Our laboratory customers keep PCR samples in upright ultra-low freezers and need a rack that holds the boxes together on a freezer shelf. We make sheet-metal and wire goods, with machining, presses, laser cutting, tube and wire work, several kinds of welding and surface treatment, and have regular suppliers for castings, mouldings, rubber and turned parts.

1. One rack holds twelve lidded 96-tube PCR boxes. A box is up to 128 mm long, 86 mm wide and 33 mm high, weighs 125 g full, and is stored lid up. Its label is on a narrow end.
2. Racks stand side by side on the freezer shelf, one end toward the door. Each has a space 300 mm long, 140 mm wide and 165 mm high, with everything that projects included.
3. Either end may face the door. A gloved hand must be able to draw the rack out from that end. A rack that is iced in may need a 100 N pull, which must not leave it bent.
4. The rack is emptied and filled on a bench. A gloved hand must be able to take out any box without tools and without moving another box.
5. No box may slide out while the rack is carried or tilted up to 45 degrees. Getting at one box may release four boxes at most.
6. All twelve labels must be readable with the boxes secured.
7. The empty rack weighs no more than 2 kg.
8. It works at -80 °C, is washed with detergent, wiped with 70% ethanol and steam sterilised empty at 121 °C. Melt water must be able to run out.
9. Edges and corners must not cut gloves.
10. We expect to sell 1,000 racks a year.

# The design

**What the brief loads and limits**

Twelve full boxes weigh 12 × 0.125 = 1.5 kg. With a 2 kg rack that is 3.5 kg, a light load. The hard case is the 100 N pull on one end of an iced-in rack. The other limits are the space on the shelf and the mass.

**Fitting twelve boxes into the space**

1. *Three columns of four, narrow ends outward.* Three boxes take 3 × 86 = 258 mm of the 300 mm length, and their 128 mm length fits the 140 mm width. Turned the other way, only two boxes fit along the rack, so six rows are needed: 6 × 33 = 198 mm, over the 165 mm height.

2. *One long side is open.* The labels face that side, so it has to be open anyway. Drawers pulled from the end would add runners that can frost up.

3. *The height.* Four bays of 37.75 mm, three 0.5 mm shelves, two 1 mm wall flanges, two 0.5 mm skins and 0.2 mm of play make 155.7 mm. A 33 mm box has 4.75 mm above it for frost and a loose lid.

4. *The depth.* From the back: 0.5 mm skin, 1 mm wall flange, 130.7 mm for the box, a 3 mm rod and 4.5 mm to the front. That makes 139.7 mm.

**Holding boxes in without hiding them**

5. *One lift-out rod per column.* A sheet door would hide the labels and release all twelve boxes. A 4 mm lip on each shelf would leave only 0.75 mm of height for lifting a box over it. A 3 mm wire down the middle of a column bars four boxes and leaves their labels in view.

6. *The rod's reach.* It passes through the top and three shelves in 4.5 mm holes and ends 7.2 mm above the floor. Its free end is 31.7 mm long. A full box pressing on the tip gives 1.25 N × 31.7 mm / 2.65 mm³ = 15 MPa.

7. *The rod's head.* A short second leg drops into its own hole 21 mm away. Without it the head could swivel about 16 mm past the front and catch the next rack. The insides of the bends land on the hole rims at about 30 degrees from vertical, so the seat grips only if friction exceeds tan 30° = 0.58. The head stands 5.7 mm above the top.

**Getting a tight box out**

8. *Push from behind.* A stored box lies 10 to 11 mm inside the front, with at most 6.5 mm beside it, so gloved fingers can't grip it. A 25 mm hole behind each bay is sized for a gloved finger. A 20 mm push brings the box 9 to 10 mm proud.

**A handle that takes almost no length**

9. *A folding wire bail at each end.* The body is 280.5 mm long. A fixed handle with 30 mm of finger room and a 5 mm bar would make 315.5 mm with only one fitted. A hand hole in the end wall would leave at most 6.5 mm between wall and box. A hanging bail under low lugs adds 6.6 mm an end.

10. *5 mm wire.* With 100 N spread over an 80 mm hand and reacted at the lugs' outer edges, the bar sees 50 × (51.5 − 20) = 1,575 N mm. Divided by 12.3 mm³ that is 128 MPa, against a yield of 205. On the same cautious assumption a 4 mm wire would reach 251 MPa.

11. *The pull goes into the middle shelf.* The pivots are at mid-height, 0.25 mm below that shelf's top. The shelf is welded to the end wall 9 mm to each side of each lug, close under its fold, so the pull hardly peels the flange. The welds are to be tested.

**Steel and sheet thickness**

12. *Stainless steel 304 throughout.* It stays tough at -80 °C and stands steam, detergent and ethanol. Polypropylene is brittle in this cold, and strong alkaline detergents attack aluminium.

13. *0.5 mm for shell, dividers and shelves; 1 mm for end walls and lugs.* The thin pieces weigh about 1.18 kg of the 1.69 kg. At 0.8 mm they would add 0.7 kg and break the mass limit. A full box sags a 0.5 mm shelf by about 0.05 mm, taken as a simply supported strip. The end walls are thicker because they take the handle's pull.

**How each piece is made**

- **Shell, end walls, dividers, shelves:** laser cut, folded on the brake and deburred. At 1,000 racks a year this needs no dedicated dies. The shell is 154.7 mm wide inside and its legs are 139.7 mm, so at the second fold the first leg clears a slim punch over 210 mm tall.
- **Lugs:** laser cut from the end walls' sheet and formed in one press hit. The feet must be long enough for an electrode.
- **Rods and handles:** bent on a CNC wire bender, ends chamfered 0.5 mm. One radius serves all the bends of a piece.
- **Joints:** lapped resistance spot welds with 3.5 mm nuggets: 30 to the shell, 60 along the shelves and 8 in the lugs. They need no filler or fasteners.
- **Bought parts:** none, only sheet and wire.

**Building the grid from the open side**

1. Slide the dividers into the shell until their tabs sit in the back's slots.
2. Push in the end walls and pin them through 3 mm pilot holes. Hold the front edges at pitch with a slotted bar, then weld to top, floor and back while the columns are empty.
3. Slide in and weld the top row of shelves, then the middle, then the lowest, so the electrodes have room below. At a divider one weld takes the flanges of both shelves.
4. Lay each handle on its end wall, set two lugs over its ends and weld their feet.
5. Dress the edges, round the fold ends at the end walls' rear notches, clean the welds, gauge the bays and drop in the rods.

**Check against the brief**

1. Twelve boxes: met. The tightest bay is 91.3 × 37.75 × 130.7 mm with the rod central in its holes.
2. Space: 293.7 × 139.7 × 161.4 mm over lugs and rod heads. Length and height are met. The width fits at its nominal size with only 0.3 mm to spare, so folded shells are to be gauged.
3. Drawing out from either end: there is a handle at each, with 35 mm between the raised bar and the wall. Raising it in gloves and the 100 N pull are to be tested.
4. Any box by gloved hand: the sizes above allow it; gripping the rod's head and reaching through the finger holes in gloves are to be tested.
5. Securing: each rod bars four boxes and releases no others, met. Carrying and tilting to 45 degrees are to be tested.
6. Labels: in view, apart from the 3 mm strip behind each rod; reading them is to be tested.
7. Mass: met, 1.69 kg.
8. Cold, washing and steam: met by the material. Shelves and dividers stop 1.7 mm short of the back so water can fall, and the floor empties through the open front when tilted. Draining is to be tested.
9. Edges: deburred, with 2 mm radii on the free corners of panels and lugs; to be tested with gloves. A hand on the bail reaches in between the lugs, and a cut glove bares skin to steel at -80 °C, so square corners on the lugs' feet won't do. The end walls' rear notches are square only at their inward corners, which can't catch a glove. The fold ends beside them stand 2 mm out of the shell and are rounded in dressing.
10. Volume: met by processes without dedicated panel dies.

**What I accept**

- Only their weight holds the rods. They fall out if the rack is turned over, and they can be mislaid.
- A rod frees the lowest box first, so reaching the top box opens the whole column.
- The handle has no stop at 90 degrees. It is a pull, and the rack is carried with the other hand under its floor.
- Wall flanges on the floor tilt the lowest boxes by about 0.5 to 1 mm. Their front ends are bevelled so that boxes ride up.
- Lapped seams hold some water and need drying. Bleach pits 304 and must be kept away.

design.py (build123d, millimetres) builds the pieces and their assembly, and ends with product, the parts list, where each made piece names the folder of its shop programs. Its other words: bodies: what moves as one, the first standing still; joins: how the copies of a body hold; joints: a tree, each at 0 in the pose drawn; holds_by: the pair that keeps a setting, or hand, or load; stops: copies that meet at the end of a range; order: each copy with the way it comes from, and how far; show: about six seconds of the product at work; comes_out: pulls right out; carries: the load of its use; yearly: how many are made in a year; spec: the ratings, loads, sizes and flows of such a product.

FILE: design.py
"""Upright freezer rack for twelve PCR tube boxes, three columns of four, in stainless steel 304."""
from math import radians, sin, sqrt, tan

from build123d import *


DEPTH, HEIGHT = 139.7, 155.7
COLUMNS, ROWS = 3, 4
COLUMN_PITCH = 93            # a bay takes a 96-tube PCR box: 91 x 37 x 130.5 clear at least
THIN, THIN_R = 0.5, 0.8      # sheet of shell, dividers and shelves, and inside radius of its folds
THICK, THICK_R = 1, 1        # the same for end walls and lugs, which take the handle's pull
PLAY = 0.2                   # of walls in the shell, shelves between walls and tabs in slots

FLANGE = 12                  # weld flanges of end walls and dividers
RAMP_ANGLE, RAMP_LAND = 25, 0.1  # their front ends lead a box up from the floor
CORNER_GAP = 4               # an end wall's rear flange ends this far from top and floor
GRID_DEPTH = 137.5           # dividers and shelves leave a drain gap at the back
SHELF_FLANGE = 10
CORNER_R = 2                 # free corners that hands and boxes meet
FINGER_HOLE = 25             # behind each bay: a gloved finger pushes the box out
TAB, SHOULDER = 10, 16       # a tab in the back sets a panel's place, its shoulder the depth
SHELF_TAB_PITCH, DIVIDER_TAB_PITCH = 50, 115
PILOT_D, PILOT_PITCH = 3, 64  # pins hold an end wall to the back for welding

WELD_D, WELD_DENT = 3.5, 0.1
WELD_INSET, WELD_PITCH = 6.5, 63
SHELF_WELD_DROP = 4          # close under the fold, so that the handle's pull hardly peels the flange
SHELF_WELD_SPREAD = 9        # to each side of a lug
LUG_WELD_PITCH = 24          # the lower weld clears the middle shelf's flange

ROD_D, ROD_R = 3, 7          # wire, and centre-line radius of its bends
ROD_LONG, ROD_SHORT = 148, 10  # legs, below the top
ROD_SPAN = 21
ROD_HOLE, ROD_INSET = 4.5, 6
ROD_LIFT = 150
WIRE_CHAMFER = 0.5

HANDLE_D, HANDLE_R = 5, 7.5
HANDLE_SPAN, HANDLE_DROP, HANDLE_PIVOT = 116, 35, 20
LUG_LENGTH, LUG_WIDTH, LUG_PITCH = 30, 11, 92
LUG_BORE = 5.6               # leaves play for two lugs that are welded on apart

WALL_HEIGHT = HEIGHT - 2 * THIN - PLAY
ROW_PITCH = (WALL_HEIGHT - 2 * THICK + THIN) / ROWS  # four bays of one clear height between the end wall's flanges
SHELF_WIDTH = COLUMN_PITCH - THIN - PLAY
END_X = (COLUMNS * COLUMN_PITCH - THIN) / 2 + THICK
SHELL_LENGTH = 2 * (END_X - THICK - THICK_R)     # the end walls' folds stand out of the shell
FRONT, BACK = -DEPTH / 2, DEPTH / 2 - THIN       # open side, inner face of the back
END_BACK = BACK - THICK_R - THICK                # where an end wall's flat ends
ROD_Y = FRONT + ROD_INSET
COLUMN_X = [(i - (COLUMNS - 1) / 2) * COLUMN_PITCH for i in range(COLUMNS)]
ROW_Z = [HEIGHT / 2 + (i - (ROWS - 1) / 2) * ROW_PITCH for i in range(ROWS)]
DIVIDER_X = [x + COLUMN_PITCH / 2 for x in COLUMN_X[:-1]]
SHELF_Z = [z + (ROW_PITCH + THIN) / 2 for z in ROW_Z[:-1]]
TOP_HOLES = [(x - leg, ROD_Y) for x in COLUMN_X for leg in (ROD_SPAN, 0)]
SIDES = (-1, 1)
# Openings in the back, as (x, z)
FINGER_HOLES = [(x, z) for x in COLUMN_X for z in ROW_Z]
SHELF_SLOTS = [(x + s * SHELF_TAB_PITCH / 2, z - THIN / 2) for x in COLUMN_X for s in SIDES for z in SHELF_Z]
DIVIDER_SLOTS = [(x, (HEIGHT + s * DIVIDER_TAB_PITCH) / 2) for x in DIVIDER_X for s in SIDES]
PILOT_HOLES = [(end * (END_X - WELD_INSET), (HEIGHT + s * PILOT_PITCH) / 2) for end in SIDES for s in SIDES]
# Three welds in each flange of a wall, five in each flange of a shelf
WELD_X = [WELD_INSET - END_X, *[x + THIN / 2 - WELD_INSET for x in DIVIDER_X], END_X - WELD_INSET]
WELD_ROW = [-WELD_PITCH, 0, WELD_PITCH]
SHELF_WELD_Y = [0, *[lug * LUG_PITCH / 2 + s * SHELF_WELD_SPREAD for lug in SIDES for s in SIDES]]
ROD_HEAD = ROD_R - sqrt((ROD_R - ROD_D / 2) ** 2 - (ROD_R - ROD_HOLE / 2) ** 2)
PIVOT_X, PIVOT_Z = END_X + LUG_BORE / 2, HEIGHT / 2


def weld_dents(plane, points):
    """The electrode's dents in the piece being built, on a face that lies in the plane."""
    with Locations(plane), Locations(*points):
        Cylinder(WELD_D / 2, 2 * WELD_DENT, mode=Mode.SUBTRACT)


def rear_tabs(pitch):
    """Two shouldered tabs on a panel whose front edge lies on the x axis; they end flush with the back."""
    with BuildSketch() as tabs:
        with Locations((0, GRID_DEPTH)), GridLocations(pitch, 0, 2, 1):
            Rectangle(SHOULDER, DEPTH - THIN - GRID_DEPTH, align=(Align.CENTER, Align.MIN))
            Rectangle(TAB, DEPTH - GRID_DEPTH, align=(Align.CENTER, Align.MIN))
    return tabs.sketch


def ramps(t, front):
    """What the lead-ins take off the front ends of a wall's two flanges, as (y, z)."""
    face, fall = WALL_HEIGHT / 2 - t, t - RAMP_LAND
    with BuildSketch() as wedges:
        Polygon((front, face), (front + fall / tan(radians(RAMP_ANGLE)), face), (front, face + fall), align=None)
        mirror(about=Plane.XZ)
    return wedges.sketch


def make_shell():
    """Top, back and floor in one channel; origin under the middle of the floor."""
    mid = THIN / 2
    back = Plane.XZ.offset(-DEPTH / 2)
    with BuildPart() as shell:
        with BuildSketch(Plane.YZ):
            with BuildLine():
                FilletPolyline((FRONT, mid), (BACK + mid, mid), (BACK + mid, HEIGHT - mid), (FRONT, HEIGHT - mid), radius=THIN_R + mid)
            trace(line_width=THIN)
        extrude(amount=SHELL_LENGTH / 2, both=True)
        fillet(shell.edges().filter_by(Axis.Z).group_by(Axis.Y)[0], CORNER_R)
        with Locations(Plane.XY.offset(HEIGHT)), Locations(*TOP_HOLES):
            Hole(ROD_HOLE / 2, THIN)
        with BuildSketch(back):  # the back and its openings
            with Locations(*FINGER_HOLES):
                Circle(FINGER_HOLE / 2)
            with Locations(*PILOT_HOLES):
                Circle(PILOT_D / 2)
            with Locations(*SHELF_SLOTS):
                Rectangle(TAB + PLAY, THIN + PLAY)
            with Locations(*DIVIDER_SLOTS):
                Rectangle(THIN + PLAY, TAB + PLAY)
        extrude(amount=THIN, mode=Mode.SUBTRACT)
        for z in (0, HEIGHT):  # welds in top, floor and back
            weld_dents(Plane.XY.offset(z), [(x, y) for x in WELD_X for y in WELD_ROW])
        weld_dents(back, [(x, HEIGHT / 2 + z) for x in (WELD_X[0], WELD_X[-1]) for z in WELD_ROW])
    return shell.part


def make_end_wall():
    """The same at both ends; origin in the middle of the outer face, +x outward."""
    mid = THICK / 2
    top = WALL_HEIGHT / 2 - mid
    with BuildPart() as wall:
        with BuildSketch(Plane.XZ.offset(-FRONT)):  # web, top and bottom flanges
            with BuildLine():
                FilletPolyline((-FLANGE, -top), (-mid, -top), (-mid, top), (-FLANGE, top), radius=THICK_R + mid)
            trace(line_width=THICK)
        extrude(amount=FRONT - END_BACK)
        with BuildSketch():  # rear flange
            with BuildLine():
                FilletPolyline((-mid, FRONT), (-mid, BACK - mid), (-FLANGE, BACK - mid), radius=THICK_R + mid)
            trace(line_width=THICK)
        extrude(amount=HEIGHT / 2 - CORNER_GAP, both=True)
        fillet(wall.edges().group_by(Axis.X)[0].group_by(SortBy.LENGTH)[0], CORNER_R)
        with Locations(Plane.XZ.offset(-BACK)), Locations(*[(-WELD_INSET, s * PILOT_PITCH / 2) for s in SIDES]):
            Cylinder(PILOT_D / 2, 2 * THICK, mode=Mode.SUBTRACT)
        extrude(Plane.YZ.offset(-FLANGE) * ramps(THICK, FRONT), FLANGE - THICK_R - THICK, dir=(1, 0, 0), mode=Mode.SUBTRACT)
        for s in SIDES:
            weld_dents(Plane.XY.offset(s * (top - mid)), [(-WELD_INSET, y) for y in WELD_ROW])
    return wall.part


def make_divider():
    """Origin in the middle of the web's front edge; both flanges point to -x."""
    mid = THIN / 2
    top = WALL_HEIGHT / 2 - mid
    with BuildPart() as divider:
        with BuildSketch(Plane.XZ):
            with BuildLine():
                FilletPolyline((mid - FLANGE, -top), (0, -top), (0, top), (mid - FLANGE, top), radius=THIN_R + mid)
            trace(line_width=THIN)
        extrude(amount=-GRID_DEPTH)
        fillet(divider.edges().filter_by(Axis.Z).group_by(Axis.X)[0], CORNER_R)
        extrude(Rot(Y=90) * rear_tabs(DIVIDER_TAB_PITCH), mid, both=True)
        extrude(Plane.YZ.offset(mid - FLANGE) * ramps(THIN, 0), FLANGE - THIN_R - THIN, dir=(1, 0, 0), mode=Mode.SUBTRACT)
        for s in SIDES:
            weld_dents(Plane.XY.offset(s * (top - mid)), [(mid - WELD_INSET, y - FRONT) for y in WELD_ROW])
    return divider.part


def make_shelf():
    """Origin in the middle of the front edge, on the face that carries the box."""
    mid = THIN / 2
    side = SHELF_WIDTH / 2 - mid
    with BuildPart() as shelf:
        with BuildSketch(Plane.XZ):
            with BuildLine():
                FilletPolyline((-side, -SHELF_FLANGE), (-side, -mid), (side, -mid), (side, -SHELF_FLANGE), radius=THIN_R + mid)
            trace(line_width=THIN)
        extrude(amount=-GRID_DEPTH)
        fillet(shelf.edges().filter_by(Axis.X).group_by(Axis.Z)[0], CORNER_R)
        extrude(rear_tabs(SHELF_TAB_PITCH), -THIN)
        with Locations((0, ROD_INSET)):
            Hole(ROD_HOLE / 2, THIN)
        for s in SIDES:
            weld_dents(Plane.YZ.offset(s * (side - mid)), [(y - FRONT, -SHELF_WELD_DROP) for y in SHELF_WELD_Y])
    return shelf.part


def lug_section():
    """Two feet and a hump, as (x, z)."""
    mid = THICK / 2
    axis, hump, end = LUG_BORE / 2, LUG_BORE / 2 + mid, LUG_LENGTH / 2
    with BuildSketch() as section:
        with BuildLine():
            FilletPolyline((mid, -end), (mid, -hump), (axis, -hump), radius=THICK_R + mid)
            CenterArc((axis, 0), hump, -90, 180)
            FilletPolyline((axis, hump), (mid, hump), (mid, end), radius=THICK_R + mid)
        trace(line_width=THICK)
    return section.sketch


def make_lug():
    """Strap over a handle's end; origin on the wall under the hump, +x outward."""
    with BuildPart() as lug:
        extrude(Plane.XZ * lug_section(), LUG_WIDTH / 2, both=True)
        across = lug.edges().filter_by(Axis.X).group_by(Axis.Z)
        fillet(across[0] + across[-1], CORNER_R)  # the feet's free corners
        weld_dents(Plane.YZ.offset(THICK), [(0, s * LUG_WELD_PITCH / 2) for s in SIDES])
    return lug.part


def bent_wire(corners, d, radius):
    """Round wire through the corners, with both ends chamfered."""
    with BuildPart() as wire:
        with BuildLine() as path:
            FilletPolyline(*corners, radius=radius)
        with BuildSketch(Plane(path.line @ 0, z_dir=path.line % 0)):
            Circle(d / 2)
        sweep()
        chamfer([end.edge() for end in wire.faces().filter_by(GeomType.PLANE)], WIRE_CHAMFER)
    return wire.part


def make_locking_rod():
    """Origin where the long leg enters the top."""
    return bent_wire([(0, 0, -ROD_LONG), (0, 0, ROD_HEAD), (-ROD_SPAN, 0, ROD_HEAD), (-ROD_SPAN, 0, -ROD_SHORT)], ROD_D, ROD_R)


def make_handle():
    """Hanging bail; origin midway between its turned-in ends, on their axis."""
    leg = HANDLE_SPAN / 2
    half = [(0, leg - HANDLE_PIVOT, 0), (0, leg, 0), (0, leg, -HANDLE_DROP)]
    return bent_wire(half + [(x, -y, z) for x, y, z in reversed(half)], HANDLE_D, HANDLE_R)


if __name__ == "__main__":
    shell, end_wall, divider, shelf = make_shell(), make_end_wall(), make_divider(), make_shelf()
    lug, locking_rod, handle = make_lug(), make_locking_rod(), make_handle()
    ends = [Location((END_X, 0, PIVOT_Z)), Location((-END_X, 0, PIVOT_Z), (0, 180, 0))]
    assembly = Compound(children=[
        Location() * shell,  # Shell-1
        *[end * end_wall for end in ends],  # End wall
        *[Location((x, FRONT, HEIGHT / 2)) * divider for x in DIVIDER_X],  # Divider
        *[Location((x, FRONT, z)) * shelf for x in COLUMN_X for z in SHELF_Z],  # Shelf
        *[end * Location((0, side * LUG_PITCH / 2, 0)) * lug for end in ends for side in SIDES],  # Lug
        Location((PIVOT_X, 0, PIVOT_Z)) * handle,  # Handle-1
        Location((-PIVOT_X, 0, PIVOT_Z)) * handle,  # Handle-2
        *[Location((x, ROD_Y, HEIGHT)) * locking_rod for x in COLUMN_X],  # Locking rod
    ])

STEEL = "stainless steel 304"
WALLS = ["End wall-2", "Divider-1", "Divider-2", "End wall-1"]  # left to right
SHELVES = [[f"Shelf-{c * (ROWS - 1) + r}" for r in range(1, ROWS)] for c in range(COLUMNS)]
RODS = range(1, COLUMNS + 1)
ENDS = [(1, 1), (2, -1)]  # number of end wall and handle, and their side
LUGS = {n: [f"Lug-{2 * n - 1}", f"Lug-{2 * n}"] for n, _ in ENDS}
BOX_N, ROD_N, BAIL_N = 1.25, 0.1, 0.23  # weights: a full box, a rod, a level handle as felt at its bar
SWING = [[a, round(BAIL_N * sin(radians(a)), 2)] for a in (0, 30, 60, 90)]
PULL_N = 100  # on a handle, to free a rack that is iced in
BAR_Z = PIVOT_Z - HANDLE_DROP
AT_HANDLE = {"joint": "right swing", "grip": "Handle-1", "at": [PIVOT_X + HANDLE_D / 2, 0, BAR_Z], "hold": "Shell-1",
             "by": [["Handle-1", "Lug-1"], ["Handle-1", "Lug-2"]], "source": "worked"}
AT_ROD = {"joint": "lift 2", "grip": "Locking rod-2", "at": [-ROD_SPAN / 2, ROD_Y, HEIGHT + ROD_HEAD], "hold": "Shell-1",
          "by": [["Locking rod-2", "Shell-1"]], "source": "worked"}
# The boxes are the user's and aren't drawn; these acts are on one in the middle column, third row
AT_BOX = {"mate": "PCR box", "hold": "Shell-1", "by": ["box sliding on its shelf, as far as the back"], "source": "worked"}
BOX_PUSH = 20

product = {
    "name": "Upright freezer rack for 12 PCR boxes, 3 x 4",
    "yearly": 1000,
    "pieces": {name: {"folder": name.lower().replace(" ", "_"), "material": STEEL, "finish": "stainless steel"}
               for name in ("Shell", "End wall", "Divider", "Shelf", "Lug", "Handle", "Locking rod")},
    "bodies": {"frame": ["Shell-1"], "right handle": ["Handle-1"], "left handle": ["Handle-2"],
               **{f"rod {n}": [f"Locking rod-{n}"] for n in RODS}},
    "joins": [  # all are lapped resistance spot welds
        *[[wall, "Shell-1", "weld"] for wall in WALLS],
        *[[s, wall, "weld"] for c in range(COLUMNS) for s in SHELVES[c] for wall in WALLS[c:c + 2]],
        *[[lug, f"End wall-{n}", "weld"] for n in LUGS for lug in LUGS[n]]],
    "joints": [
        *[{"name": f"{side} swing", "type": "hinge", "on": "frame", "moves": f"{side} handle", "at": [out * PIVOT_X, 0, PIVOT_Z],
           "axis": [0, -out, 0], "range": [0, 180], "holds_by": "hand"} for side, out in (("right", 1), ("left", -1))],
        # A rod can also swivel once its short leg is out
        *[{"name": f"lift {n}", "type": "slide", "on": "frame", "moves": f"rod {n}", "at": [x, ROD_Y, HEIGHT],
           "axis": [0, 0, 1], "range": [0, ROD_LIFT], "comes_out": True} for n, x in zip(RODS, COLUMN_X)]],
    "stops": [{"joint": f"lift {n}", "at": 0, "between": [f"Locking rod-{n}", "Shell-1"]} for n in RODS],
    "order": [  # the back's slots and pilot holes place the panels; a slotted bar holds their front edges while they are welded
        {"put": ["Shell-1"]},
        {"put": ["Divider-1", "Divider-2"], "from": [0, -1, 0], "travel": DEPTH + 10},
        *[{"put": [f"End wall-{n}"], "from": [out, 0, 0], "travel": 20} for n, out in ENDS],
        # Top row first, so that offset electrodes have room under it; at a divider one weld takes both flanges
        *[{"put": list(row), "from": [0, -1, 0], "travel": DEPTH + 10} for row in reversed(list(zip(*SHELVES)))],
        *[{"put": put, "from": [out, 0, 0], "travel": 20} for n, out in ENDS for put in ([f"Handle-{n}"], LUGS[n])],
        {"put": [f"Locking rod-{n}" for n in RODS], "from": [0, 0, 1], "travel": ROD_LIFT}],
    "show": [
        {"move": {"right swing": 90}, "seconds": 1},
        {"move": {"lift 3": ROD_LIFT}, "seconds": 1.2},
        {"move": {"lift 1": ROD_LIFT, "lift 2": ROD_LIFT}, "seconds": 1.2},
        {"move": {f"lift {n}": 0 for n in RODS}, "seconds": 1.6},
        {"move": {"right swing": 0}, "seconds": 1}],
    "carries": [*[{"on": [s], "newtons": BOX_N} for column in SHELVES for s in column],
                {"on": ["Shell-1"], "newtons": COLUMNS * BOX_N}],  # the lowest three boxes, on its floor
    "spec": {
        "size": [293.6, DEPTH, HEIGHT + ROD_HEAD + ROD_D / 2],  # over lugs and rod heads
        "grams": 1690,
        "mates": [],
        "wetted": [],  # samples stay in capped tubes inside the boxes
        "meets": ["water", "ethanol", "autoclave"],
        "range_c": [-80, 121],
        "loads": [  # the pull runs along the bail's legs, which hang as drawn; raised, they pass it outward to the lugs
            *[{"on": f"Handle-{n}", "newtons": PULL_N, "way": [0, 0, -1], "at": [out * PIVOT_X, 0, BAR_Z]} for n, out in ENDS],
            *[{"on": lug, "newtons": PULL_N / 2, "way": [out, 0, 0]} for n, out in ENDS for lug in LUGS[n]]],
        "acts": [
            {"act": "raise handle", **AT_HANDLE, "from": 0, "to": 90, "curve": SWING},
            {"act": "draw rack out", "mate": "freezer shelf", "from": 0, "to": 300, "grip": "Handle-1", "at": AT_HANDLE["at"],
             "by": ["floor sliding on the freezer shelf, twelve boxes in", "ice"], "curve": [[0, 0], [1, 15], [5, 10], [300, 10]], "source": "worked"},
            {"act": "lift", "mate": "bench", "from": 0, "to": 100, "grip": "Handle-1", "at": AT_HANDLE["at"], "hold": "Shell-1",
             "by": ["half the weight of the rack with twelve boxes; the other hand is under the floor"], "curve": [[0, 0], [1, 16], [100, 16]], "source": "worked"},
            {"act": "pull rod out", **AT_ROD, "from": 0, "to": ROD_LIFT, "curve": [[0, ROD_N], [ROD_LIFT, ROD_N]]},
            {"act": "push box from behind", **AT_BOX, "at": [0, BACK, ROW_Z[2]], "from": 0, "to": BOX_PUSH,
             "curve": [[0, 0], [1, 0.5], [3, 0.4], [BOX_PUSH, 0.4]]},
            {"act": "slide box out", **AT_BOX, "at": [0, FRONT, ROW_Z[2]], "from": BOX_PUSH, "to": DEPTH, "curve": [[BOX_PUSH, 0.4], [DEPTH, 0.4]]},
            {"act": "slide box in", **AT_BOX, "at": [0, FRONT, ROW_Z[2]], "from": DEPTH, "to": 0, "curve": [[DEPTH, 0.4], [1, 0.4], [0, 3]]},
            {"act": "refit rod", **AT_ROD, "from": ROD_LIFT, "to": 0, "curve": [[ROD_LIFT, -ROD_N], [0, -ROD_N]]},
            {"act": "lower handle", **AT_HANDLE, "from": 90, "to": 0, "curve": [[a, -force] for a, force in reversed(SWING)]}]},
}
